To: motor design
Subject: kick-off, brushless outrunner for small quadcopters

We need a three-phase brushless outrunner motor for a brand that sells parts online to people who build light quadcopters. They buy four at a time and fit them at home. Plan for 50,000 motors a year.

It is sold as size 1104, which buyers read as a stator 11 mm across and 4 mm high, and as 7,500 rpm per volt. Two lithium cells feed it, 7.4 V nominal and 8.4 V full, so it turns 63,000 rpm unloaded. The aircraft's speed controller needs no sensor. The motor must give 7 mN m continuously at about 50 W input, and 16 mN m for 2 s. Propeller thrust reaches 2.5 N, away from the mount. Air is up to 40 °C, with dust and grass.

Fixed interfaces:
- Four M2 screws on a 9 mm circle. They enter 2 mm nominally, 2.25 mm at the longest.
- A 4 mm clearance hole in the middle of the arm.
- Push-on propellers of 2 to 3 inches, bored 1.5 mm, which need 4 mm of shaft. Owners push them on and pull them off with up to 20 N.

Limits: body within 16 mm diameter, propeller seat no more than 14 mm above the arm, 6.5 g with leads. The leads must reach pads 60 mm from the motor.

Motors travel in small mailers and get handled by their leads, so each lead must stand a 10 N pull. Rattling bells and torn leads come back as returns. Owners should be able to take the rotor off with hand tools to clean out grit.

The maker turns small precision parts and winds motors. Its narrowest grooving blade is 0.4 mm, and leads are soldered by hand.

**Design reasoning**

## What the ratings ask

7,500 rpm/V means a torque constant of 60/(2π × 7,500) = 1.27 mN m/A. The two torques then need 5.5 A and 12.6 A. With idle losses I design for 6 A and 13 A; 6 A at 8.4 V is 50 W.

There are three mechanical cases: 2.5 N of thrust pulling the rotor off the mount, 20 N either way when a propeller is changed, and spin at 63,000 rpm. At that speed, a 2.3 g rotor that sits 0.01 mm off centre pulls with 0.0023 × 0.00001 × 6,597² = 1.0 N. The bell therefore has to be balanced.

## Nine teeth and twelve magnets

I compare nine teeth with twelve. For the same total iron, twelve teeth would be 0.83 mm wide. At 4.3 mm radius their slots would be 1.42 mm wide, with insulation taking 0.16 mm of each. Nine teeth of 1.1 mm leave 1.90 mm, and there are three fewer coils to wind.

Each phase covers three teeth. Six turns a tooth call for a peak tooth flux of 1.27 mV s/(√3 × 6 pole pairs × 18 turns) = 6.8 µWb. Over a 1.1 × 4 mm stem that is 1.55 T, and the 0.5 mm yoke carries half of it at 1.7 T. Five turns would give about 9,000 rpm/V and seven about 6,400, so six is the only whole number that suits.

The field alternates at 6,300 Hz. Eddy loss goes with thickness squared, so 0.35 mm sheet would lose three times as much as 0.2 mm. The stack is twenty stamped sheets of electrical steel, 0.2 mm thick.

## Copper that survives the burst

Enamelled wire of 0.355 mm has 0.099 mm² of copper. About 0.255 m a phase gives 0.044 Ω. Two phases conduct at a time, so 6 A makes 2 × 0.044 × 36 = 3.2 W cold. If the winding sheds 0.1 W/K, copper loss alone brings it to about 80 °C in 40 °C air, allowing for the rise in resistance. I estimate about 165 °C at the end of a 13 A burst from there. The enamel is therefore class 220, over a green epoxy coat of class H, 0.08 mm thick. Idle losses are left out of both: 0.5 A at 8.4 V is 4 W, which could add 40 K and take the burst past the coat's 180 °C. The iron's share has to be worked out before release, and both temperatures need testing.

Four turns lie in the inner layer and two in the outer. The crossovers run round a phenolic laminate collar under the stack, each phase at its own height, clear of metal.

## A bell in two metals

From the stator outward, the radius adds up as 5.5 + 0.18 air gap + 0.8 magnet + 0.02 glue + 0.5 ring = 7.0 mm. The motor is 14 mm across.

The ring has to be steel to carry flux between magnets. A one-piece steel bell would save a joint, but its top would weigh 0.95 g instead of 0.34 g, all of it spinning. I use an S355 ring, turned from tube and nickel-plated, with a cap of aluminium 7075-T6 pressed into it. Spin presses each 0.06 g magnet outward into the ring with about 16 N, so the glue is not what holds it at speed.

The magnets are neodymium N30UH, 2.05 mm wide. N52H magnets 2.4 mm wide would put about 1.1 T in the air gap, and half a pole's flux, 2.4 × 5 mm × 1.1 T / 2, would saturate the ring's 0.5 × 5.95 mm at about 2.2 T. A tooth would also carry more than the 6.8 µWb reckoned above: even if saturation held the yoke to 2 T, and so the tooth to 8.0 µWb, 7,500 × 6.8/8.0 leaves about 6,400 rpm/V. N30UH has a remanence of about 1.10 T against 1.45 T, which brings the gap to 1.1 × 1.10/1.45 = 0.83 T. A tooth's shoe spans a whole magnet, so the tooth carries 2.05 × 4 mm × 0.83 T = 6.8 µWb, and the ring is at about 1.4 T. The grade is also made for 180 °C, where N52H stops at 120 °C.

The cap is turned, then milled. Four windows let air in and leave four spokes, 1.76 mm wide at the neck. Twelve fingers on the spigot space the magnets. Four crescent pockets lie at the spokes' outer ends.

## Hub and shaft

The shaft is stainless 420, hardened and ground to 1.495 mm, and pressed 0.001 to 0.010 mm tight into the thick of the hub. At the loosest, about 26 MPa on 11.5 mm² with friction of 0.1 holds some 22 mN m against 16 when cold, and 30 N against the 20 N of a propeller pushed on. About 50 K of warming would free so light a fit, so the thin boss below is bored 1.6 mm to hold retaining compound, which is to be tested warm.

## Bearings, and a bell that does not rattle

Two shielded ball bearings, 1.5 × 4 × 2 mm, sit in the two ends of the base's tube with a step between them. Thrust runs through shaft, E-clip, brass washer and lower inner ring, and the lower outer ring pushes up against the step. When a propeller is pushed on, the cap's boss bears on the upper inner ring.

A collar pressed on the shaft's end would also hold the bell, but owners could not take it off. The clip slides in along a 3.2 mm way in the mounting face. Its groove is 0.4 mm wide, the blade's limit. The clip is 0.3 mm thick, but only the groove's lower face sets the end play, so the extra width does no harm.

Tolerances leave 0.20 to 0.46 mm for the washer. One washer for all motors would have to be thinner than 0.20 mm, and the worst motor would rattle by more than 0.26 mm. Instead each gap is gauged and takes one of six washers, 0.15 to 0.40 mm thick, which leaves 0.02 to 0.07 mm. The magnets' middle also sits 0.3 mm below the stack's, so they draw the bell the same way as the thrust.

## A base that takes screws, air and leads

The base is aluminium 6061-T6, turned, milled, tapped and anodised. Its floor is 2.0 mm thick at the screws, one diameter of M2 thread. Over the screw holes the winding stays 2.45 mm above the mounting face.

The stator is glued to a 5.17 mm tube, clocked by a flat. Fit and position errors put it at most about 0.07 mm off the bearings' axis, two fifths of the air gap.

The leads are 26 AWG silicone wire, 75 mm long. Each is lap-soldered and sleeved. The joints and jacket ends are potted in a trough, where the resin keys into a waist behind each joint. A pull then goes to the base and not to the winding wire. A wider sleeve bundles the three at the exit.

## Order of assembly and cleaning

1. Bond the sheets, coat the stack, glue on the collar and wind the three phases.
2. Solder and sleeve the star point, then the leads.
3. Bond the bearings into the base, glue the stator on and pot the leads.
4. Press cap and ring together, glue in the magnets, press in the shaft and balance the bell with a dab of filled epoxy.
5. Insert the bell, gauge the gap, fit the washer and snap in the clip.

To clean the motor, the owner unscrews it, slides off the clip and lifts out the bell. The same washer must go back. The bearings are bonded and are not meant to be changed.

## Check against the brief

- Stator 11 × 4 mm: met, 11.0 × 4.0 mm.
- 7,500 rpm/V and 63,000 rpm: to be tested. By the sum for the magnets, a tooth carries the 6.8 µWb that this speed needs. How well the magnets withstand a hot burst is to be tested too.
- No sensor: met; the controller reads the idle phase through the three leads.
- 7 mN m at 50 W, and 16 mN m for 2 s: to be tested for heat, once the iron's loss is known. On a solid arm two of the three base vents are covered; only the one over the clip's way stays open to the side.
- 2.5 N thrust and 20 N on propeller changes: to be tested, for the clip and for the bearings' raceways and life.
- Diameter: met, 14.0 mm of 16 mm. Seat height: met, 12.0 mm of 14 mm.
- Propeller: length of shaft met, 4.4 mm at full diameter for the 4 mm needed. How firmly it grips is to be tested, as the shaft is 0.005 to 0.008 mm under the nominal bore; a bore of exactly 1.5 mm would slip, so the brand must first say how much tighter the propellers are bored.
- Arm hole: met; the 1.495 mm shaft stands 0.35 mm into its 4 mm bore.
- Mass: met on an estimate of 5.5 g, against 6.5 g.
- Lead reach: met, over 70 mm outside the rim for pads at 60 mm. 10 N pull: to be tested.
- Screws: met as drawn, with 0.2 mm between the longest screw and the winding; how well wound stators keep that height is to be tested. A longer screw will damage the coils, so the box gives 2.25 mm as the most that a screw may enter.
- Rotor removable with hand tools: met; the 3.0 mm clip leaves by the 3.2 mm way, and then only the magnets' pull holds the bell.
- Dust: the motor is open and only the bearings are shielded. Grit can reach the air gap, and cleaning is the remedy.
- Hub: at the tightest fit, the skin of its bore just reaches yield. That stays open, as does the loosest fit: about 50 K of warming frees it, and whether the compound in the boss then holds the shaft alone is to be tested. Before release, shafts and bores must be sorted and paired to keep clear of both ends.
- 50,000 a year: not shown. The time for 150,000 hand-soldered leads and 50,000 gauged gaps has to be worked out with the maker.

design.py (build123d, millimetres) builds the pieces and their assembly, and ends with product, the parts list, where each made piece names the folder of its shop programs. Its other words: bodies: what moves as one, the first standing still; joins: how the copies of a body hold; joints: a tree, each at 0 in the pose drawn; flexible: thin and springy; cables: drawn only; order: each copy with the way it comes from, and how far; show: about six seconds of the product at work; stands: false if it is held, hung or bolted down; mounted: what a wall, door or bench holds; part_of: the larger machine; in_place: wound, tied or threaded where it sits; carries: the load of its use; yearly: how many are made in a year; spec: the ratings, loads, sizes and flows of such a product; drives: what moves each axis; tools: tool points with their payload; tolerances: datums, sizes and fits that matter, by piece.

FILE: design.py
"""Brushless outrunner drone motor, size 1104, nine teeth, twelve magnets, 7500 rpm/V.

Every piece is built about the motor's axis Z. Heights (_Z) count from the mounting face toward the shaft's tip.
"""
from math import acos, asin, atan2, cos, degrees, hypot, pi, radians, sin, tan

from build123d import *


MOTOR_D = 14.0
EDGE = 0.1  # broken edges and lead-ins

# Bearings: 681XZZ, 1.5 x 4 x 2
SHAFT_D = 1.5
JOURNAL_D = SHAFT_D - 0.005  # as ground: it slides through the bearings
BEARING_D = 4.0
BEARING_W = 2.0
INNER_RING_D = 2.2
OUTER_RING_BORE = 3.4
SHIELD_SINK = 0.12
SHIELD_GAP = 0.02
LOWER_BEARING_Z = 1.0

# Base
BASE_H = 2.45
RIM_EDGE = 0.15
PLATE_D = 11.8
PLATE_H = 1.8
LUGS = 4
LUG_ANGLE = 45
LUG_W = 2.9
LUG_ROOT_R = 1.0
LUG_CHAMFER_W, LUG_CHAMFER_H = 0.5, 0.75
TUBE_TOP_Z = 7.7
SEAT_D = BEARING_D + 0.02  # the outer rings are bonded
TUBE_BORE = 3.5  # step between the bearings
WELL_D, WELL_Z = 11.2, 2.0  # room for the end turns; its floor leaves 1 d of thread
TUBE_ROOT_D = 5.24  # below the rim
CLIP_WELL_D, CLIP_WELL_H = 5.0, 0.9
CLIP_WAY_W, CLIP_WAY_ANGLE = 3.2, 90  # the clip and its applicator slide in from the rim
MOUNT_PCD, MOUNT_THREAD, MOUNT_PITCH = 9.0, 2.0, 0.4  # micro motor pattern, 4 x M2 on a 9 mm circle
VENT_ANGLES = (90, 180, 270)
VENT_R, VENT_W, VENT_ARC = 4.0, 1.7, 20
TROUGH_X, TROUGH_W, TROUGH_R, TROUGH_Z = 3.2, 4.2, 1.3, 0.3  # lead exit toward +X; floor and walls hold the potting

# Stator core
TEETH = 9
STATOR_D = 11.0
STATOR_BORE = 5.2
TUBE_D = STATOR_BORE - 0.03  # glue gap
BORE_FLAT_X = 2.45  # under the first tooth: it clocks the sheets on the arbor, and the stator on the tube
TUBE_FLAT_X, TUBE_FLAT_Z = BORE_FLAT_X - 0.04, 3.3
YOKE_D = 6.2
TOOTH_W = 1.1
SHOE_X = 5.0  # underside of the tooth's shoe
SLOT_OPENING = 0.9
PUNCH_R = 0.1
LAMINATIONS, LAMINATION_T = 20, 0.2
STACK_Z = 3.6  # the end turns stay 2.45 above the mounting face; a screw for 2.0 enters 2.24 at its longest
STACK_H = LAMINATIONS * LAMINATION_T
STACK_TOP_Z = STACK_Z + STACK_H
CORE_COAT, COAT_EDGE_R, COAT_D = 0.08, 0.07, 10.8  # green epoxy between iron and wire; bore and rim stay bare
COLLAR_D, COLLAR_BORE, COLLAR_H = 5.8, 5.3, STACK_Z - WELL_Z
TOOTH_PITCH = 360 / TEETH
FIRST_TOOTH = -30  # from the lead exit

# Winding: ABCABCABC, six turns a tooth, in star
PHASES = 3
WIRE_D = 0.355  # IEC 60317-57 grade 1, polyamide-imide enamel of class 220
WIRE_PITCH = 0.39  # over the enamel: from turn to turn and from layer to layer
WIRE_BEND_R = 0.4
INNER_TURNS, OUTER_TURNS = 4, 2
WIRE_LIFT = CORE_COAT + WIRE_PITCH / 2  # from the iron to the middle of the wire
LAST_TURN_X = SHOE_X - WIRE_LIFT
INNER_LAYER_Y, BOW_H = 0.95, 0.56  # the stiff wire bears on the tooth's coated edges, and bows off its flanks and its ends
OUTER_LAYER_Y = INNER_LAYER_Y + WIRE_PITCH
CROSSOVER_R = (COLLAR_D + WIRE_PITCH) / 2  # drawn tight round the collar, inside the screws' circle
CROSSOVER_Z = [STACK_Z - WIRE_LIFT - k * WIRE_PITCH for k in (2, 0, 1)]  # one height a phase
TAIL_Z = STACK_Z - BOW_H - WIRE_PITCH  # starts and ends pass the screws no lower than the outer layer
TAIL_DROP_X = 3.6  # where the starts fall into the trough
TAIL_R, TAIL_TURNS, TAIL_FALL = 3.5, (9, 0, -14), 0.55  # the ends turn in beneath the first turns, and fall once they are past the screws
STAR_Z, STAR_L, STAR_D = 0.4, 1.25, 1.1  # star point, in a vent

# Leads: 26 AWG silicone wire, 75 long
LEAD_D, CONDUCTOR_D, LEAD_L, TINNED_L = 1.0, 0.5, 75, 2.5
LEAD_Z, LEAD_PITCH = 1.1, 1.25
LEAD_YS = [(k - 1) * LEAD_PITCH for k in range(PHASES)]
SLEEVE_WALL = 0.1
JOINT_X, JOINT_L, JOINT_LAP = 4.05, 1.2, 1.1  # wire and strands each lie that far in the solder
WIRE_RISE, JOINT_RISE = 0.43, 0.19  # above the lead's axis: the wire lies on the strands
WAIST_L, JACKET_L = JOINT_L + 0.25, JOINT_L + 0.45  # from the joint's start to the bare strands, and to the jacket
JOINT_SLEEVE_L = 3.2
LEAD_SLEEVE_X, LEAD_SLEEVE_L, LEAD_SLEEVE_WALL = 6.0, 4.0, 0.15
LEAD_SLEEVE_BORE = LEAD_D + 2 * SLEEVE_WALL
POTTING_TOP_Z = 2.2
LEAD_LANDING = (5.5, 21)
LEAD_HEADING, LEAD_SPREAD = 53, 1.7
LEAD_FALL, LEAD_RUN, LEAD_CURL_R = 17, 22, 5

# Magnet ring and magnets
RING_Z, SEAM_Z = 2.7, 8.65
RING_BORE = 13.0
MAGNETS = 12
MAGNET_W = 2.05  # in grade N30UH: a tooth then carries the flux for 7500 rpm/V
MAGNET_Z, MAGNET_L = 2.8, 5.0  # 0.3 behind the stack's middle: they draw the bell against the clip, as the thrust does
AIR_GAP = 0.18
GLUE_GAP = 0.02
FIRST_MAGNET = 6  # from the middle of a window

# Bell cap
SPIGOT_D = RING_BORE + 0.045  # press fit
SPIGOT_Z = MAGNET_Z + MAGNET_L  # the magnets butt against it
FINGER_D, FINGER_Z = SPIGOT_D - 2 * EDGE, SPIGOT_Z - 0.5  # twelve fingers on the spigot space the magnets
MAGNET_SLOT_W = MAGNET_W + 0.05
CAP_BORE = 12.1
RIM_Z = 9.55
CONE_TOP_Z = 11.05
SPOKE_T = 0.75
HUB_D, HUB_TOP_Z, HUB_EDGE_R = 4.8, 12.0, 0.25
HUB_BORE = JOURNAL_D - 0.01  # light press fit, in the thick of the hub only
BOSS_BORE, BOSS_BORE_Z = 1.6, 9.4  # the thin boss is not pressed: this gap holds retaining compound
BOSS_TIP_D, BOSS_D = 2.1, 2.5  # the tip bears on the inner ring only
ROOF_R = 3.5  # the hollow is flat inside this radius
BOSS_ROOT_R, RIM_CORNER_R = 0.8, 0.1
CONE_SLOPE = (CONE_TOP_Z - RIM_Z) / ((MOTOR_D - HUB_D) / 2)
WINDOWS = 4
WINDOW_X, WINDOW_W, WINDOW_R, WINDOW_TAPER = 2.5, 4.5, 1.7, 9
WINDOW_FLOOR_Z = 9.05
POCKET_X, POCKET_R = 5.85, 3.0
POCKET_FLOOR_Z, POCKET_BLEND_R = 9.5, 0.2
DAB_ANGLE, DAB_Z, DAB_L, DAB_W, DAB_T = 97, 8.45, 1.3, 0.7, 0.25  # balancing compound

# Shaft, washer and clip
SHAFT_TIP_Z = 16.6
SHAFT_END_Z = -0.35  # stands in the 4 mm relief of the aircraft's arm
SHAFT_CHAMFER = 0.2
# The press has a stop that sets the groove to the boss within 0.03. With shoulders, bearings and clip, 0.20 to 0.46 is left for the washer:
# that gap is gauged on each motor, and takes the grade that leaves 0.02 to 0.07 of end play
WASHER_GRADES = (0.15, 0.2, 0.25, 0.3, 0.35, 0.4)
WASHER_BORE, WASHER_D, WASHER_T = 1.55, 2.3, WASHER_GRADES[2]
WASHER_Z = LOWER_BEARING_Z - WASHER_T
GROOVE_D, CLIP_D, CLIP_T, CLIP_MOUTH = 1.2, 3.0, 0.3, 1.0  # DIN 6799 size 1.2
CLIP_RELIEF_R, CLIP_RELIEF_W, CLIP_RELIEF_ANGLES = 0.7, 0.6, (110, 145)
CLIP_Z = WASHER_Z - CLIP_T
END_PLAY = 0.04  # set by the washer's grade
GROOVE_W = 0.4  # the narrowest blade; the standard has 0.34
GROOVE_Z = CLIP_Z - END_PLAY

ROTOR_ANGLE = 10
STATOR_ANGLE = ROTOR_ANGLE + 190


def polar(r, angle, z=0):
    return Vector(r * cos(radians(angle)), r * sin(radians(angle)), z)


def spoke_underside(r):
    """Height of the cap's inner cone at radius r."""
    return RIM_Z + (MOTOR_D / 2 - r) * CONE_SLOPE - SPOKE_T


def relief_outline():
    """The base below its rim: a disc with four lugs."""
    with BuildSketch() as outline:
        Circle(PLATE_D / 2)
        with PolarLocations(MOTOR_D / 2, LUGS, LUG_ANGLE):
            Rectangle(MOTOR_D / 2, LUG_W)
        # Full between the two lugs beside the lead trough
        Rectangle(MOTOR_D, MOTOR_D, rotation=-LUG_ANGLE, align=Align.MIN)
        fillet([v for v in outline.vertices() if abs(hypot(v.X, v.Y) - PLATE_D / 2) < 1e-4], LUG_ROOT_R)
    return outline.sketch


def trough_outline():
    """The lead trough along +X, open past the rim."""
    with BuildSketch() as trough:
        with Locations((TROUGH_X, 0)):
            RectangleRounded(MOTOR_D / 2, TROUGH_W, TROUGH_R, align=(Align.MIN, Align.CENTER))
    return trough.sketch


def make_base():
    """Mounting plate and bearing tube in one; the stator slides down the tube until its collar stands on the well's floor."""
    r, seat = MOTOR_D / 2, SEAT_D / 2
    with BuildPart() as base:
        with BuildSketch(Plane.XZ):
            Polygon((CLIP_WELL_D / 2, 0), (r - LUG_CHAMFER_W, 0), (r, LUG_CHAMFER_H), (r, BASE_H - RIM_EDGE), (r - RIM_EDGE, BASE_H),
                    (WELL_D / 2, BASE_H), (WELL_D / 2, WELL_Z), (TUBE_ROOT_D / 2, WELL_Z), (TUBE_ROOT_D / 2, BASE_H), (TUBE_D / 2, BASE_H + EDGE),
                    (TUBE_D / 2, TUBE_TOP_Z - RIM_EDGE), (TUBE_D / 2 - RIM_EDGE, TUBE_TOP_Z), (seat + EDGE, TUBE_TOP_Z), (seat, TUBE_TOP_Z - EDGE),
                    (seat, TUBE_TOP_Z - BEARING_W), (TUBE_BORE / 2, TUBE_TOP_Z - BEARING_W),
                    (TUBE_BORE / 2, LOWER_BEARING_Z + BEARING_W), (seat, LOWER_BEARING_Z + BEARING_W),
                    (seat, CLIP_WELL_H + EDGE), (seat + EDGE, CLIP_WELL_H), (CLIP_WELL_D / 2, CLIP_WELL_H), align=None)
        revolve(axis=Axis.Z)
        # Reliefs between the lugs
        with BuildSketch():
            Circle(r + 1)
            add(relief_outline(), mode=Mode.SUBTRACT)
        extrude(amount=PLATE_H, mode=Mode.SUBTRACT)
        # Mounting threads and vents
        with BuildSketch():
            with PolarLocations(MOUNT_PCD / 2, LUGS, LUG_ANGLE):
                Circle(MOUNT_THREAD / 2)
            for angle in VENT_ANGLES:
                SlotArc(Edge.make_circle(VENT_R, start_angle=angle - VENT_ARC / 2, end_angle=angle + VENT_ARC / 2), VENT_W)
        extrude(amount=BASE_H, mode=Mode.SUBTRACT)
        # Way in for the clip
        with BuildSketch():
            Rectangle(r, CLIP_WAY_W, rotation=CLIP_WAY_ANGLE, align=(Align.MIN, Align.CENTER))
        extrude(amount=CLIP_WELL_H, mode=Mode.SUBTRACT)
        # Lead trough
        with BuildSketch(Plane.XY.offset(TROUGH_Z)):
            add(trough_outline())
        extrude(amount=BASE_H, mode=Mode.SUBTRACT)
        # Flat that clocks the stator
        with BuildSketch(Plane.XY.offset(TUBE_FLAT_Z)):
            with PolarLocations(TUBE_FLAT_X, 1, FIRST_TOOTH):
                Rectangle(TUBE_D, TUBE_D, align=(Align.MIN, Align.CENTER))
        extrude(amount=TUBE_TOP_Z, mode=Mode.SUBTRACT)
    return base.part


def window_outline():
    """One window along +X: round beside the hub, narrowing toward the rim."""
    reach = MOTOR_D / 2 + 2 * WINDOW_R
    taper = radians(WINDOW_TAPER)
    half = WINDOW_W / 2 - WINDOW_R + WINDOW_R / cos(taper) + WINDOW_R * tan(taper)
    far = half - (reach - WINDOW_X) * tan(taper)
    with BuildSketch() as window:
        Polygon((WINDOW_X, -half), (reach, -far), (reach, far), (WINDOW_X, half), align=None)
        fillet(window.vertices().group_by(Axis.X)[0], WINDOW_R)
    return window.sketch


def make_bell_cap():
    """Four spokes on a cone between hub and rim; the spigot carries the ring and spaces the magnets, the boss bears on the upper inner ring."""
    r, hub, bore, relief = MOTOR_D / 2, HUB_D / 2, HUB_BORE / 2, BOSS_BORE / 2
    root, corner, edge = (BOSS_D / 2, spoke_underside(ROOF_R)), (CAP_BORE / 2, spoke_underside(CAP_BORE / 2)), (hub, HUB_TOP_Z)
    with BuildPart() as crescent:
        with BuildSketch():
            Circle(POCKET_R)
        extrude(amount=HUB_TOP_Z - POCKET_FLOOR_Z)
        fillet(crescent.edges().sort_by(Axis.Z)[0], POCKET_BLEND_R)
    with BuildPart() as cap:
        with BuildSketch(Plane.XZ) as section:
            Polygon((relief + EDGE / 2, TUBE_TOP_Z), (BOSS_TIP_D / 2, TUBE_TOP_Z), (BOSS_D / 2, TUBE_TOP_Z + (BOSS_D - BOSS_TIP_D) / 2),
                    root, (ROOF_R, spoke_underside(ROOF_R)), corner, (CAP_BORE / 2, FINGER_Z), (FINGER_D / 2, FINGER_Z), (FINGER_D / 2, SPIGOT_Z),
                    (SPIGOT_D / 2, SPIGOT_Z + 2 * EDGE), (SPIGOT_D / 2, SEAM_Z), (r - EDGE, SEAM_Z), (r, SEAM_Z + EDGE), (r, RIM_Z), (hub, CONE_TOP_Z), edge,
                    (bore + EDGE, HUB_TOP_Z), (bore, HUB_TOP_Z - EDGE), (bore, BOSS_BORE_Z + relief - bore), (relief, BOSS_BORE_Z),
                    (relief, TUBE_TOP_Z + EDGE / 2), align=None)
            for point, radius in ((root, BOSS_ROOT_R), (corner, RIM_CORNER_R), (edge, HUB_EDGE_R)):
                fillet(section.vertices().sort_by_distance(point)[0], radius)
        revolve(axis=Axis.Z)
        # A slot for each magnet, between the fingers
        with BuildSketch(Plane.XY.offset(FINGER_Z)):
            with PolarLocations(CAP_BORE / 2, MAGNETS, FIRST_MAGNET):
                Rectangle(MAGNET_SLOT_W / 2, MAGNET_SLOT_W)
        extrude(amount=SPIGOT_Z - FINGER_Z, mode=Mode.SUBTRACT)
        # Cooling windows, which leave a ledge on the rim
        with BuildSketch(Plane.XY.offset(WINDOW_FLOOR_Z)):
            with PolarLocations(0, WINDOWS):
                add(window_outline())
        extrude(amount=HUB_TOP_Z - WINDOW_FLOOR_Z, mode=Mode.SUBTRACT)
        # A crescent pocket at the end of each spoke, its wall blended into its floor
        with Locations((0, 0, POCKET_FLOOR_Z)):
            with PolarLocations(POCKET_X + POCKET_R, WINDOWS, 180 / WINDOWS):
                add(crescent.part, mode=Mode.SUBTRACT)
    return cap.part


def make_magnet_ring():
    """The rotor's back iron."""
    with BuildPart() as ring:
        with BuildSketch(Plane.XY.offset(RING_Z)):
            Circle(MOTOR_D / 2)
            Circle(RING_BORE / 2, mode=Mode.SUBTRACT)
        extrude(amount=SEAM_Z - RING_Z)
        chamfer(ring.edges().filter_by(GeomType.CIRCLE), EDGE)
    return ring.part


def make_magnet():
    """One arc, on +X."""
    with BuildPart() as magnet:
        with BuildSketch():
            Circle(RING_BORE / 2 - GLUE_GAP)
            Circle(STATOR_D / 2 + AIR_GAP, mode=Mode.SUBTRACT)
            Rectangle(MOTOR_D, MAGNET_W, align=(Align.MIN, Align.CENTER), mode=Mode.INTERSECT)
        extrude(amount=MAGNET_L)
        chamfer(magnet.edges(), EDGE)
    return magnet.part


def make_shaft():
    """A plain 1.5 mm shaft for push-on propellers."""
    with BuildPart() as shaft:
        with BuildSketch(Plane.XY.offset(SHAFT_END_Z)):
            Circle(JOURNAL_D / 2)
        extrude(amount=SHAFT_TIP_Z - SHAFT_END_Z)
        chamfer(shaft.edges().filter_by(GeomType.CIRCLE).sort_by(Axis.Z)[-1], SHAFT_CHAMFER)
        chamfer(shaft.edges().filter_by(GeomType.CIRCLE).sort_by(Axis.Z)[0], EDGE)
        # Groove for the clip
        with BuildSketch(Plane.XY.offset(GROOVE_Z)):
            Circle(SHAFT_D)
            Circle(GROOVE_D / 2, mode=Mode.SUBTRACT)
        extrude(amount=GROOVE_W, mode=Mode.SUBTRACT)
    return shaft.part


def slot_outline():
    """One winding slot along +X, between two teeth, open past the rim."""
    with BuildSketch() as slot:
        shoe = polar(SHOE_X, TOOTH_PITCH / 2)
        Polygon((0, 0), (shoe.X, -shoe.Y), (SHOE_X / cos(radians(TOOTH_PITCH / 2)), 0), (shoe.X, shoe.Y), align=None)
        with PolarLocations(0, 2, -TOOTH_PITCH / 2, 2 * TOOTH_PITCH):
            Rectangle(STATOR_D, TOOTH_W, mode=Mode.SUBTRACT)
        with Locations((SHOE_X, 0)):
            Rectangle(2 * (STATOR_D / 2 - SHOE_X + SLOT_OPENING / 2), SLOT_OPENING)
        Circle(YOKE_D / 2, mode=Mode.SUBTRACT)
        fillet([v for v in slot.vertices() if v.X < STATOR_D / 2], PUNCH_R)
    return slot.sketch


def lamination_outline():
    """A yoke with nine teeth, the first along +X."""
    with BuildSketch() as outline:
        Circle(STATOR_D / 2)
        with PolarLocations(0, TEETH, TOOTH_PITCH / 2):
            add(slot_outline(), mode=Mode.SUBTRACT)
    return outline.sketch


def make_lamination():
    with BuildPart() as lamination:
        with BuildSketch():
            add(lamination_outline())
        extrude(amount=LAMINATION_T)
        # Bore with a flat
        with BuildSketch():
            Circle(STATOR_BORE / 2)
            with Locations((BORE_FLAT_X, 0)):
                Rectangle(STATOR_BORE, STATOR_BORE, align=(Align.MIN, Align.CENTER), mode=Mode.SUBTRACT)
        extrude(amount=LAMINATION_T, mode=Mode.SUBTRACT)
    return lamination.part


def make_core_coat():
    """Epoxy powder fused onto the bonded stack: it lines the slots, covers both ends and rounds the teeth's edges."""
    with BuildPart() as coat:
        with BuildSketch(Plane.XY.offset(-CORE_COAT)):
            add(lamination_outline())
            offset(amount=CORE_COAT)
        extrude(amount=STACK_H + 2 * CORE_COAT)
        fillet(coat.edges().group_by(Axis.Z)[0] + coat.edges().group_by(Axis.Z)[-1], COAT_EDGE_R)
        with BuildSketch(Plane.XY.offset(-STACK_H / 2)):
            Circle(COAT_D / 2)
            Circle(COLLAR_D / 2, mode=Mode.SUBTRACT)
        extrude(amount=2 * STACK_H, mode=Mode.INTERSECT)
        with BuildSketch():
            add(lamination_outline())
        extrude(amount=STACK_H, mode=Mode.SUBTRACT)
    return coat.part


def make_stator_collar():
    """Bonded under the yoke before winding: the crossovers are drawn round it, and it keeps them off the base"""
    with BuildPart() as collar:
        with BuildSketch():
            Circle(COLLAR_D / 2)
            Circle(COLLAR_BORE / 2, mode=Mode.SUBTRACT)
        extrude(amount=COLLAR_H)
    return collar.part


def coil_legs(tooth):
    """Where the wire passes through the slots beside a tooth, in the order of winding: up on one side, down on the other."""
    inner = [(steps, side * INNER_LAYER_Y) for k in reversed(range(INNER_TURNS)) for steps, side in ((k, -1), (k, 1))]
    outer = [(steps, side * OUTER_LAYER_Y) for k in range(OUTER_TURNS) for steps, side in ((k, -1), (k + 1, 1))]
    return [Vector(LAST_TURN_X - steps * WIRE_PITCH, y).rotate(Axis.Z, tooth) for steps, y in inner + outer]


def phase_teeth(phase):
    return [FIRST_TOOTH + k * TOOTH_PITCH for k in range(phase, TEETH, PHASES)]


def star_wires():
    """The three far ends side by side, beneath the last leg of the middle phase."""
    middle = coil_legs(phase_teeth(1)[-1])[-1]
    step = middle.normalized() * -(WIRE_D + 0.01)
    return [middle + step.rotate(Axis.Z, 30), middle, middle + step.rotate(Axis.Z, -30)]


def winding_corners(phase):
    """One phase's wire as (corner, bend radius), from its lead over three teeth to the star point."""
    def at(p, z):
        return Vector(p.X, p.Y, z)

    def bearing_of(p):
        return degrees(atan2(p.Y, p.X))

    coils = [coil_legs(tooth) for tooth in phase_teeth(phase)]
    level, lead_y = CROSSOVER_Z[phase], LEAD_YS[phase]
    drop = Vector(TAIL_DROP_X, lead_y)
    corners = [(Vector(JOINT_X + JOINT_LAP, lead_y, LEAD_Z + WIRE_RISE), 0), (at(drop, LEAD_Z + WIRE_RISE), WIRE_BEND_R)]
    if lead_y:
        corners += [(at(drop, TAIL_Z), WIRE_BEND_R)]
    corners += [(at(coils[0][0], TAIL_Z), WIRE_BEND_R)]
    for tooth, legs, following in zip(phase_teeth(phase), coils, coils[1:] + [None]):
        # End turns from leg to leg: a half circle above the stack, then one beneath it
        for k, (a, b) in enumerate(zip(legs, legs[1:])):
            r, bow = (b - a).length / 2, BOW_H + (k + 1) // (2 * INNER_TURNS) * WIRE_PITCH
            crown = STACK_Z - bow if k % 2 else STACK_TOP_Z + bow
            corners += [(at(a, crown), r), (at(b, crown), r)]
        # Crossover: inward beneath the slot, round the collar, and out to the next tooth of the phase
        if following:
            begin = tooth + TOOTH_PITCH / 2 + degrees(asin(2 * WIRE_BEND_R / CROSSOVER_R))
            end = bearing_of(following[0]) - degrees(acos(CROSSOVER_R / following[0].length))
            half = (end - begin) % 360 / 2
            entry = polar(CROSSOVER_R / cos(radians(begin - tooth - TOOTH_PITCH / 2)), tooth + TOOTH_PITCH / 2, level)
            corners += [(at(legs[-1], level), WIRE_BEND_R), (entry, WIRE_BEND_R),
                        (polar(CROSSOVER_R / cos(radians(half)), begin + half, level), CROSSOVER_R), (at(following[0], level), WIRE_BEND_R)]
    last, star = coils[-1][-1], star_wires()[phase]
    if lead_y:
        clear = polar(TAIL_R, bearing_of(last) + TAIL_TURNS[phase], TAIL_Z)
        corners += [(at(last, TAIL_Z), WIRE_BEND_R), (clear, WIRE_BEND_R), (at(star, TAIL_Z - TAIL_FALL), WIRE_BEND_R)]
    return corners + [(at(star, STAR_Z), 0)]


def winding_bends(phase):
    """The bends of that wire as (start, middle, end), with its two ends. Two quarter bends that meet are one half circle."""
    corners, bends = winding_corners(phase), []
    for (before, _), (corner, r), (after, _) in zip(corners, corners[1:], corners[2:]):
        into, out = (corner - before).normalized(), (after - corner).normalized()
        half = radians(into.get_angle(out)) / 2
        start, end = corner - into * r * tan(half), corner + out * r * tan(half)
        if bends and (bends[-1][2] - start).length < 1e-6:
            bends[-1] = (bends[-1][0], start, end)
        else:
            bends.append((start, corner + (out - into).normalized() * r * (1 / cos(half) - 1), end))
    return corners[0][0], bends, corners[-1][0]


def phase_winding(phase):
    """One enamelled wire, swept along its straights and bends."""
    first, bends, last = winding_bends(phase)
    with BuildPart() as winding:
        with BuildLine() as path:
            here = first
            for start, middle, end in bends:
                Line(here, start)
                ThreePointArc(start, middle, end)
                here = end
            Line(here, last)
        with BuildSketch(Plane(first, z_dir=bends[0][0] - first)):
            Circle(WIRE_D / 2)
        sweep(path=path.wire())
    return winding.part


def make_winding_a():
    return phase_winding(0)


def make_winding_b():
    return phase_winding(1)


def make_winding_c():
    return phase_winding(2)


def make_star_sleeve():
    """Shrunk over the three soldered ends."""
    with BuildPart() as sleeve:
        with BuildSketch(Plane.XY.offset(-2 * SLEEVE_WALL)):
            Circle(STAR_D / 2)
        extrude(amount=STAR_L + 2 * SLEEVE_WALL)
        fillet(sleeve.edges().sort_by(Axis.Z)[0], 2 * SLEEVE_WALL)
        with BuildSketch():
            with Locations(*[wire - STAR_CENTRE for wire in star_wires()]):
                Circle(WIRE_D / 2 + GLUE_GAP)
            Circle(WIRE_D / 4)
        extrude(amount=STAR_L, mode=Mode.SUBTRACT)
    return sleeve.part


def make_solder_joint():
    """A lap joint: the phase's start comes in from -X and lies on the lead's strands, which come in from +X."""
    with BuildPart() as joint:
        with BuildSketch(Plane.YZ):
            with Locations((0, JOINT_RISE)):
                Circle(LEAD_D / 2)
        extrude(amount=JOINT_L)
        with BuildSketch(Plane.YZ):
            with Locations((0, WIRE_RISE)):
                Circle(WIRE_D / 2 + GLUE_GAP)
        extrude(amount=JOINT_LAP, mode=Mode.SUBTRACT)
        with BuildSketch(Plane.YZ.offset(JOINT_L)):
            Circle(CONDUCTOR_D / 2)
        extrude(amount=-JOINT_LAP, mode=Mode.SUBTRACT)
    return joint.part


def joint_body(wall):
    """Solder joint, bare strands and jacket along +X, larger all round by wall."""
    with BuildPart() as body:
        with BuildSketch(Plane.YZ):
            with Locations((0, JOINT_RISE)):
                Circle(LEAD_D / 2 + wall)
        extrude(amount=JOINT_L)
        for x, rise, d in ((JOINT_L, JOINT_RISE, LEAD_D), (WAIST_L, 0, CONDUCTOR_D), (JACKET_L, 0, LEAD_D)):
            with BuildSketch(Plane.YZ.offset(x)):
                with Locations((0, rise)):
                    Circle(d / 2 + wall)
        loft(ruled=True)
        with BuildSketch(Plane.YZ.offset(JACKET_L)):
            Circle(LEAD_D / 2 + wall)
        extrude(amount=JOINT_SLEEVE_L - JACKET_L)
    return body.part


def make_joint_sleeve():
    """Shrunk over joint and jacket, and down onto the strands between them."""
    outside, inside = joint_body(SLEEVE_WALL), joint_body(0)
    with BuildPart() as sleeve:
        add(outside)
        add(inside, mode=Mode.SUBTRACT)
    return sleeve.part


def make_lead_sleeve():
    """Bundles the three leads, and keeps them from kinking where they leave the potting."""
    with BuildPart() as sleeve:
        with BuildSketch(Plane.YZ):
            SlotCenterToCenter((PHASES - 1) * LEAD_PITCH, LEAD_SLEEVE_BORE + 2 * LEAD_SLEEVE_WALL)
            SlotCenterToCenter((PHASES - 1) * LEAD_PITCH, LEAD_SLEEVE_BORE, mode=Mode.SUBTRACT)
        extrude(amount=LEAD_SLEEVE_L)
    return sleeve.part


def make_lead_potting():
    """Fills the trough round the joints and the jackets' ends. It keys into the waist behind each joint, and so passes a pull on a lead to the base."""
    windings, joint = [phase_winding(phase) for phase in range(PHASES)], joint_body(SLEEVE_WALL)
    with BuildPart() as potting:
        with BuildSketch(Plane.XY.offset(TROUGH_Z)):
            add(trough_outline())
            Circle(MOTOR_D / 2, mode=Mode.INTERSECT)
        extrude(amount=POTTING_TOP_Z - TROUGH_Z)
        with BuildSketch(Plane.YZ.offset(LEAD_SLEEVE_X)):
            with Locations((0, LEAD_Z)):
                SlotCenterToCenter((PHASES - 1) * LEAD_PITCH, LEAD_SLEEVE_BORE + 2 * LEAD_SLEEVE_WALL)
        extrude(amount=LEAD_SLEEVE_L, mode=Mode.SUBTRACT)
        with Locations(*[(JOINT_X, y, LEAD_Z) for y in LEAD_YS]):
            add(joint, mode=Mode.SUBTRACT)
        add(windings, mode=Mode.SUBTRACT)
    return potting.part


def make_bearing_outer_ring():
    """The outer ring with its two shields."""
    with BuildPart() as ring:
        with BuildSketch():
            Circle(BEARING_D / 2)
        extrude(amount=BEARING_W)
        chamfer(ring.edges().filter_by(GeomType.CIRCLE), EDGE)
        with BuildSketch(Plane.XY, Plane.XY.offset(BEARING_W - SHIELD_SINK)):
            Circle(OUTER_RING_BORE / 2)
        extrude(amount=SHIELD_SINK, mode=Mode.SUBTRACT)
        Hole(INNER_RING_D / 2 + SHIELD_GAP)
    return ring.part


def make_bearing_inner_ring():
    with BuildPart() as ring:
        with BuildSketch():
            Circle(INNER_RING_D / 2)
            Circle(SHAFT_D / 2, mode=Mode.SUBTRACT)
        extrude(amount=BEARING_W)
    return ring.part


def make_thrust_washer():
    """Passes the clip's load to the inner ring, clear of the shield; its grade sets the end play."""
    with BuildPart() as washer:
        with BuildSketch():
            Circle(WASHER_D / 2)
            Circle(WASHER_BORE / 2, mode=Mode.SUBTRACT)
        extrude(amount=WASHER_T)
    return washer.part


def make_e_clip():
    """Three pads in the groove; the mouth, toward +X, flares to lead it on."""
    with BuildPart() as clip:
        with BuildSketch():
            Circle(CLIP_D / 2)
            Circle(GROOVE_D / 2, mode=Mode.SUBTRACT)
            throat = (GROOVE_D ** 2 - CLIP_MOUTH ** 2) ** 0.5 / 2
            Polygon((0, 0), (throat, -CLIP_MOUTH / 2), (CLIP_D / 2, -CLIP_MOUTH), (CLIP_D / 2, CLIP_MOUTH), (throat, CLIP_MOUTH / 2), align=None, mode=Mode.SUBTRACT)
            first, last = CLIP_RELIEF_ANGLES
            for start, end in ((first, last), (360 - last, 360 - first)):
                SlotArc(Edge.make_circle(CLIP_RELIEF_R, start_angle=start, end_angle=end), CLIP_RELIEF_W, mode=Mode.SUBTRACT)
        extrude(amount=CLIP_T)
    return clip.part


def make_balancing_compound():
    """A dab inside the cap's rim, on +X."""
    with BuildPart() as dab:
        with BuildSketch(Plane.YZ.offset(CAP_BORE / 2 - DAB_T)):
            SlotOverall(DAB_L, DAB_W)
        extrude(amount=2 * DAB_T)
        fillet(dab.faces().sort_by(Axis.X)[0].edges(), 0.8 * DAB_T)
        Cylinder(CAP_BORE / 2, 2 * DAB_W, mode=Mode.INTERSECT)
    return dab.part


LYING = Location(Plane(origin=(0, 0, MOTOR_D / 2), x_dir=(0, -1, 0), z_dir=(-1, 0, 0)))
ROTOR = LYING * Rot(Z=ROTOR_ANGLE)
STATOR = LYING * Rot(Z=STATOR_ANGLE)
BEARING_ZS = (LOWER_BEARING_Z, TUBE_TOP_Z - BEARING_W)
MAGNET_SEATS = [Pos(Z=MAGNET_Z) * Rot(Z=FIRST_MAGNET + k * 360 / MAGNETS) for k in range(MAGNETS)]
STAR_CENTRE = sum(star_wires(), Vector()) / PHASES

if __name__ == "__main__":
    lamination, magnet = make_lamination(), make_magnet()
    outer_ring, inner_ring = make_bearing_outer_ring(), make_bearing_inner_ring()
    solder_joint, joint_sleeve = make_solder_joint(), make_joint_sleeve()
    assembly = Compound(children=[
        STATOR * make_base(),  # Base-1
        *[STATOR * Pos(Z=STACK_Z + k * LAMINATION_T) * Rot(Z=FIRST_TOOTH) * lamination for k in range(LAMINATIONS)],  # Stator lamination
        STATOR * Pos(Z=STACK_Z) * Rot(Z=FIRST_TOOTH) * make_core_coat(),  # Core coat-1
        STATOR * Pos(Z=WELL_Z) * make_stator_collar(),  # Stator collar-1
        STATOR * make_winding_a(),  # Winding A-1
        STATOR * make_winding_b(),  # Winding B-1
        STATOR * make_winding_c(),  # Winding C-1
        STATOR * Pos(STAR_CENTRE.X, STAR_CENTRE.Y, STAR_Z) * make_star_sleeve(),  # Star sleeve-1
        *[STATOR * Pos(JOINT_X, y, LEAD_Z) * solder_joint for y in LEAD_YS],  # Solder joint
        *[STATOR * Pos(JOINT_X, y, LEAD_Z) * joint_sleeve for y in LEAD_YS],  # Joint sleeve
        STATOR * Pos(LEAD_SLEEVE_X, 0, LEAD_Z) * make_lead_sleeve(),  # Lead sleeve-1
        STATOR * make_lead_potting(),  # Lead potting-1
        *[STATOR * Pos(Z=z) * outer_ring for z in BEARING_ZS],  # Bearing outer ring
        *[ROTOR * Pos(Z=z) * inner_ring for z in BEARING_ZS],  # Bearing inner ring
        ROTOR * make_bell_cap(),  # Bell cap-1
        ROTOR * make_magnet_ring(),  # Magnet ring-1
        *[ROTOR * seat * magnet for seat in MAGNET_SEATS[0::2]],  # North magnet
        *[ROTOR * seat * magnet for seat in MAGNET_SEATS[1::2]],  # South magnet
        ROTOR * Pos(Z=DAB_Z) * Rot(Z=DAB_ANGLE) * make_balancing_compound(),  # Balancing compound-1
        ROTOR * make_shaft(),  # Shaft-1
        ROTOR * Pos(Z=WASHER_Z) * make_thrust_washer(),  # Thrust washer-1
        STATOR * Pos(Z=CLIP_Z) * Rot(Z=CLIP_WAY_ANGLE + 180) * make_e_clip(),  # E-clip-1
    ])


def place(x, y, z):
    """A point of the stator in the product's frame."""
    return [round(v, 3) for v in (STATOR * Pos(x, y, z)).position]


def way(frame, x, y, z):
    """A direction of the stator or rotor in the product's frame."""
    return [round(v, 4) for v in (frame * Pos(x, y, z)).position - frame.position]


def copies(name, count):
    return [f"{name}-{k + 1}" for k in range(count)]


FORWARD, BACK, OUTWARD = way(ROTOR, 0, 0, 1), way(ROTOR, 0, 0, -1), way(STATOR, 1, 0, 0)
STACK = copies("Stator lamination", LAMINATIONS)
POLES = copies("North magnet", MAGNETS // 2) + copies("South magnet", MAGNETS // 2)
WINDINGS = ["Winding A-1", "Winding B-1", "Winding C-1"]
JOINTS, SLEEVES = copies("Solder joint", PHASES), copies("Joint sleeve", PHASES)
BEARING = "ball bearing 681XZZ, 1.5 x 4 x 2, shielded"


def lead(phase):
    """A silicone lead: its strands in the solder joint, its jacket out through the sleeves and along the floor, and its stripped and tinned end."""
    y, ahead, aside = LEAD_YS[phase], polar(1, LEAD_HEADING), polar(1, LEAD_HEADING - 90)
    curl = LEAD_CURL_R + (phase - 1) * LEAD_SPREAD
    centre = Vector(*LEAD_LANDING, LEAD_D / 2) + aside * LEAD_CURL_R + ahead * LEAD_RUN
    end = centre + aside * curl - ahead * (LEAD_L - TINNED_L - LEAD_FALL - LEAD_RUN - pi * curl)
    floor = [(centre - aside * curl - ahead * LEAD_RUN, ahead), (centre - aside * curl, ahead), (centre + ahead * curl, aside),
             (centre + aside * curl, -ahead), (end, -ahead)]
    lapped = [(place(JOINT_X + x, y, LEAD_Z), OUTWARD) for x in (JOINT_L - JOINT_LAP, JACKET_L)]
    sleeved = [(place(x, y, LEAD_Z), OUTWARD) for x in (JOINT_X + JACKET_L, LEAD_SLEEVE_X + LEAD_SLEEVE_L + LEAD_D)]
    tinned = [(end, -ahead), (end - ahead * TINNED_L, -ahead)]
    return [{"d": d, "finish": finish, "through": [["stator", list(point), list(heading)] for point, heading in points]}
            for d, finish, points in ((CONDUCTOR_D, "tin", lapped), (LEAD_D, "black rubber", sleeved + floor), (CONDUCTOR_D, "tin", tinned))]


product = {
    "name": "Brushless outrunner drone motor 7500 KV",
    "yearly": 50000,
    "part_of": "quadcopter",
    "stands": False,
    "mounted": ["Base-1"],  # by four M2 screws of the aircraft, with thread lock; their nominal length enters 2 mm at most
    "pieces": {
        "Base": {"folder": "base", "material": "aluminium 6061-T6", "finish": "#5c5c63 anodised aluminium"},
        "Bell cap": {"folder": "bell_cap", "material": "aluminium 7075-T6", "finish": "#5c5c63 anodised aluminium"},
        "Magnet ring": {"folder": "magnet_ring", "material": "structural steel S355", "finish": "#34343b nickel"},
        "Shaft": {"folder": "shaft", "material": "stainless steel 420", "finish": "stainless steel"},
        "Stator lamination": {"folder": "stator_lamination", "material": "electrical steel M270-35A", "finish": "#4a4b4f steel"},
        "Stator collar": {"folder": "stator_collar", "material": "phenolic laminate", "finish": "#a9a466 plastic"},
        "Winding A": {"folder": "winding_a", "material": "copper", "finish": "copper", "flexible": True},
        "Winding B": {"folder": "winding_b", "material": "copper", "finish": "copper", "flexible": True},
        "Winding C": {"folder": "winding_c", "material": "copper", "finish": "copper", "flexible": True},
        "Thrust washer": {"folder": "thrust_washer", "material": "brass C260", "finish": "brass"},
        "North magnet": {"bought": "arc magnet N30UH, 5 x 2.05 x 0.8, north inside, black nickel", "material": "neodymium", "finish": "#66676d nickel", "grams": 0.06},
        "South magnet": {"bought": "arc magnet N30UH, 5 x 2.05 x 0.8, south inside, black nickel", "material": "neodymium", "finish": "#66676d nickel", "grams": 0.06},
        "Bearing outer ring": {"bought": BEARING, "material": "bearing steel 100Cr6", "finish": "#d5d7da steel", "grams": 0.11},
        "Bearing inner ring": {"bought": BEARING, "material": "bearing steel 100Cr6", "finish": "#d5d7da steel", "grams": 0.03},
        "E-clip": {"bought": "E-clip DIN 6799 size 1.2", "material": "spring steel", "finish": "blackened steel", "grams": 0.009, "flexible": True},
        "Core coat": {"bought": "insulating resin, green epoxy powder, class H", "material": "epoxy resin", "finish": "#74935c plastic", "grams": 0.04},
        "Solder joint": {"bought": "solder Sn99Cu1", "material": "tin", "finish": "tin", "grams": 0.004},
        "Joint sleeve": {"bought": "heat-shrink sleeve 1.5, thin wall", "material": "polyolefin", "finish": "black plastic", "grams": 0.002},
        "Star sleeve": {"bought": "heat-shrink sleeve 1.2, thin wall, one end pinched shut", "material": "polyolefin", "finish": "black plastic", "grams": 0.001},
        "Lead sleeve": {"bought": "heat-shrink sleeve 3.5, thin wall", "material": "polyolefin", "finish": "black plastic", "grams": 0.01},
        "Lead potting": {"bought": "potting resin, black epoxy, non-sag", "material": "resin", "finish": "black plastic", "grams": 0.02},
        "Balancing compound": {"bought": "balancing compound, filled epoxy", "material": "epoxy resin", "finish": "#3f6fb5 plastic", "grams": 0.001},
    },
    "bodies": {
        "stator": ["Base-1"],
        "rotor": ["Bell cap-1", "Magnet ring-1", *POLES, "Balancing compound-1", "Shaft-1", *copies("Bearing inner ring", 2), "Thrust washer-1", "E-clip-1"],
    },
    "joins": [
        *[[a, b, "glue"] for a, b in zip(STACK, STACK[1:])],
        *[[sheet, "Base-1", "glue"] for sheet in STACK],
        *[["Core coat-1", sheet, "glue"] for sheet in (STACK[0], STACK[-1])],
        ["Stator collar-1", STACK[0], "glue"],
        *[[winding, "Core coat-1", "glue"] for winding in WINDINGS],  # wound tight and lacquered
        *[[a, b, "solder"] for a, b in zip(WINDINGS, WINDINGS[1:])],  # at the star point only
        ["Star sleeve-1", WINDINGS[1], "glue"],  # shrunk over all three ends, and lacquered with the coils
        *[[joint, winding, "solder"] for joint, winding in zip(JOINTS, WINDINGS)],
        *[[sleeve, joint, "press"] for sleeve, joint in zip(SLEEVES, JOINTS)],  # shrunk on
        *[["Lead sleeve-1", sleeve, "glue"] for sleeve in SLEEVES],  # shrunk over the three; the potting runs in between them
        *[["Lead potting-1", other, "glue"] for other in ("Base-1", "Lead sleeve-1", *SLEEVES, *WINDINGS)],
        *[[ring, "Base-1", "glue"] for ring in copies("Bearing outer ring", 2)],
        ["Bell cap-1", "Magnet ring-1", "press"],  # with retaining compound
        *[[pole, "Magnet ring-1", "glue"] for pole in POLES],
        ["Shaft-1", "Bell cap-1", "press"],  # 0.001 to 0.010 tight, with retaining compound in the boss
        ["Balancing compound-1", "Bell cap-1", "glue"],
        ["E-clip-1", "Shaft-1", "snap"],
    ],
    "joints": [{"name": "rotor", "type": "hinge", "on": "stator", "moves": "rotor", "at": place(0, 0, TUBE_TOP_Z), "axis": FORWARD}],
    # Direct drive, 1.27 mN m an ampere; 7500 rpm/V gives 63000 rpm unloaded at 8.4 V.
    "drives": [{"joint": "rotor", "by": ["Winding A-1", "Magnet ring-1"], "rated": 0.007, "peak": 0.016, "speed": 63000 * 6, "brake": False}],
    "tools": [{"on": "Shaft-1", "at": place(0, 0, (HUB_TOP_Z + SHAFT_TIP_Z) / 2), "payload_kg": 0.23}],  # no mass: the propeller's greatest thrust
    "carries": [{"on": ["Shaft-1"], "newtons": 2.5, "way": FORWARD}],  # the propeller's thrust
    # Supply: one rail, three phases from the aircraft's speed controller on two lithium cells, 7.4 V (8.4 V full); 6 A in the propeller's wash, 13 A for 2 s.
    # Motor: each controller pad - 26 AWG lead - solder joint - winding A, B or C (0.044 ohm) - star point - back by another phase.
    # Heat, at 0.1 W/K to core and air of 25 C: the copper runs at 60 C on 6 A, and reaches 150 C at the end of a burst.
    # No brake, encoder, sensor, board or fan: the controller reads the idle phase, and cuts the drive when it is disarmed.
    "cables": [part for phase in range(PHASES) for part in lead(phase)],
    "order": [
        {"group": "wound stator", "steps": [
            {"put": [STACK[0]]},
            *[{"put": [sheet], "from": FORWARD, "travel": 4} for sheet in STACK[1:]],
            {"put": ["Core coat-1"], "in_place": "poured"},  # the hot stack is dipped in the powder, its bore and rim masked
            {"put": ["Stator collar-1"], "from": BACK, "travel": 3},
            *[{"put": [winding], "in_place": "wound"} for winding in WINDINGS],
            {"put": ["Star sleeve-1"], "from": BACK, "travel": 4},
            *[{"put": [joint], "from": OUTWARD, "travel": 4} for joint in JOINTS],  # melted on, each with its lead
            *[{"put": [sleeve], "from": OUTWARD, "travel": 5} for sleeve in SLEEVES],
            {"put": ["Lead sleeve-1"], "from": OUTWARD, "travel": 7}]},
        {"group": "bell", "steps": [
            {"put": ["Bell cap-1"]},
            {"put": ["Magnet ring-1"], "from": BACK, "travel": 6},
            {"put": POLES, "from": BACK, "travel": 8},  # all at once from a spacing mandrel, each into its slot
            {"put": ["Shaft-1"], "from": BACK, "travel": 15},  # until the ram's stop meets the boss
            {"put": ["Balancing compound-1"], "path": [way(ROTOR, *polar(-1, DAB_ANGLE)), way(ROTOR, 0, 0, 6)]}]},  # dabbed on soft at the balancer
        {"put": ["Base-1"]},
        {"put": ["Bearing outer ring-1", "Bearing inner ring-1"], "from": BACK, "travel": 6},
        {"put": ["Bearing outer ring-2", "Bearing inner ring-2"], "from": FORWARD, "travel": 6},
        {"put": ["@wound stator"], "from": FORWARD, "travel": 10},
        {"put": ["Lead potting-1"], "in_place": "poured"},
        {"put": ["@bell"], "from": FORWARD, "travel": 12},
        {"put": ["Thrust washer-1"], "from": BACK, "travel": 4},  # the grade for the gauged gap
        {"put": ["E-clip-1"], "from": way(STATOR, *polar(1, CLIP_WAY_ANGLE)), "travel": 9},
    ],
    "show": [{"move": {"rotor": 180}, "seconds": 1.5}, {"move": {"rotor": 1620}, "seconds": 3, "steady": True}, {"move": {"rotor": 1800}, "seconds": 1.5}],
    "tolerances": {
        "Base": {"general": "ISO 2768-fH", "features": [
            *[{"at": [0, 0, z + BEARING_W / 2], "size": [-0.012, 0.005], "position": 0.02, "ra": 0.8} for z in BEARING_ZS],
            *[{"at": [(TUBE_BORE + SEAT_D) / 4, 0, z], "place": 0.02} for z in (LOWER_BEARING_Z + BEARING_W, TUBE_TOP_Z - BEARING_W)],
            {"at": [-TUBE_D / 2, 0, STACK_Z + STACK_H / 2], "size": "h6", "position": 0.02},
            {"at": list(polar(TUBE_FLAT_X, FIRST_TOOTH, STACK_Z + STACK_H / 2)), "place": 0.02}]},
        "Bell cap": {"general": "ISO 2768-fH", "features": [{"at": [0, 0, SEAM_Z - 2 * EDGE], "d": SPIGOT_D, "size": "h6", "position": 0.02},
                                                            {"at": [0, 0, CONE_TOP_Z], "d": HUB_BORE, "size": "H6"}]},
        "Shaft": {"general": "ISO 2768-fH", "features": [{"at": [JOURNAL_D / 2, 0, TUBE_TOP_Z], "size": [-0.003, 0]}]},
        "Stator collar": {"general": "ISO 2768-fH"},
        "Stator lamination": {"features": [{"at": [0, STATOR_BORE / 2, LAMINATION_T / 2], "size": [-0.01, 0.03]},
                                           {"at": [STATOR_D / 2, 0, LAMINATION_T / 2], "size": [-0.05, 0.02]}]},
        "Magnet ring": {"general": "ISO 2768-fH", "features": [{"at": [RING_BORE / 2, 0, (RING_Z + SEAM_Z) / 2], "size": "H6"}]},
    },
    "spec": {"grams": 5.5, "size": [SHAFT_TIP_Z - SHAFT_END_Z, None, MOTOR_D], "volts": 8.4, "watts": 50, "rpm": 63000, "mates": [["Base-1", "PCD 9"]]},
}
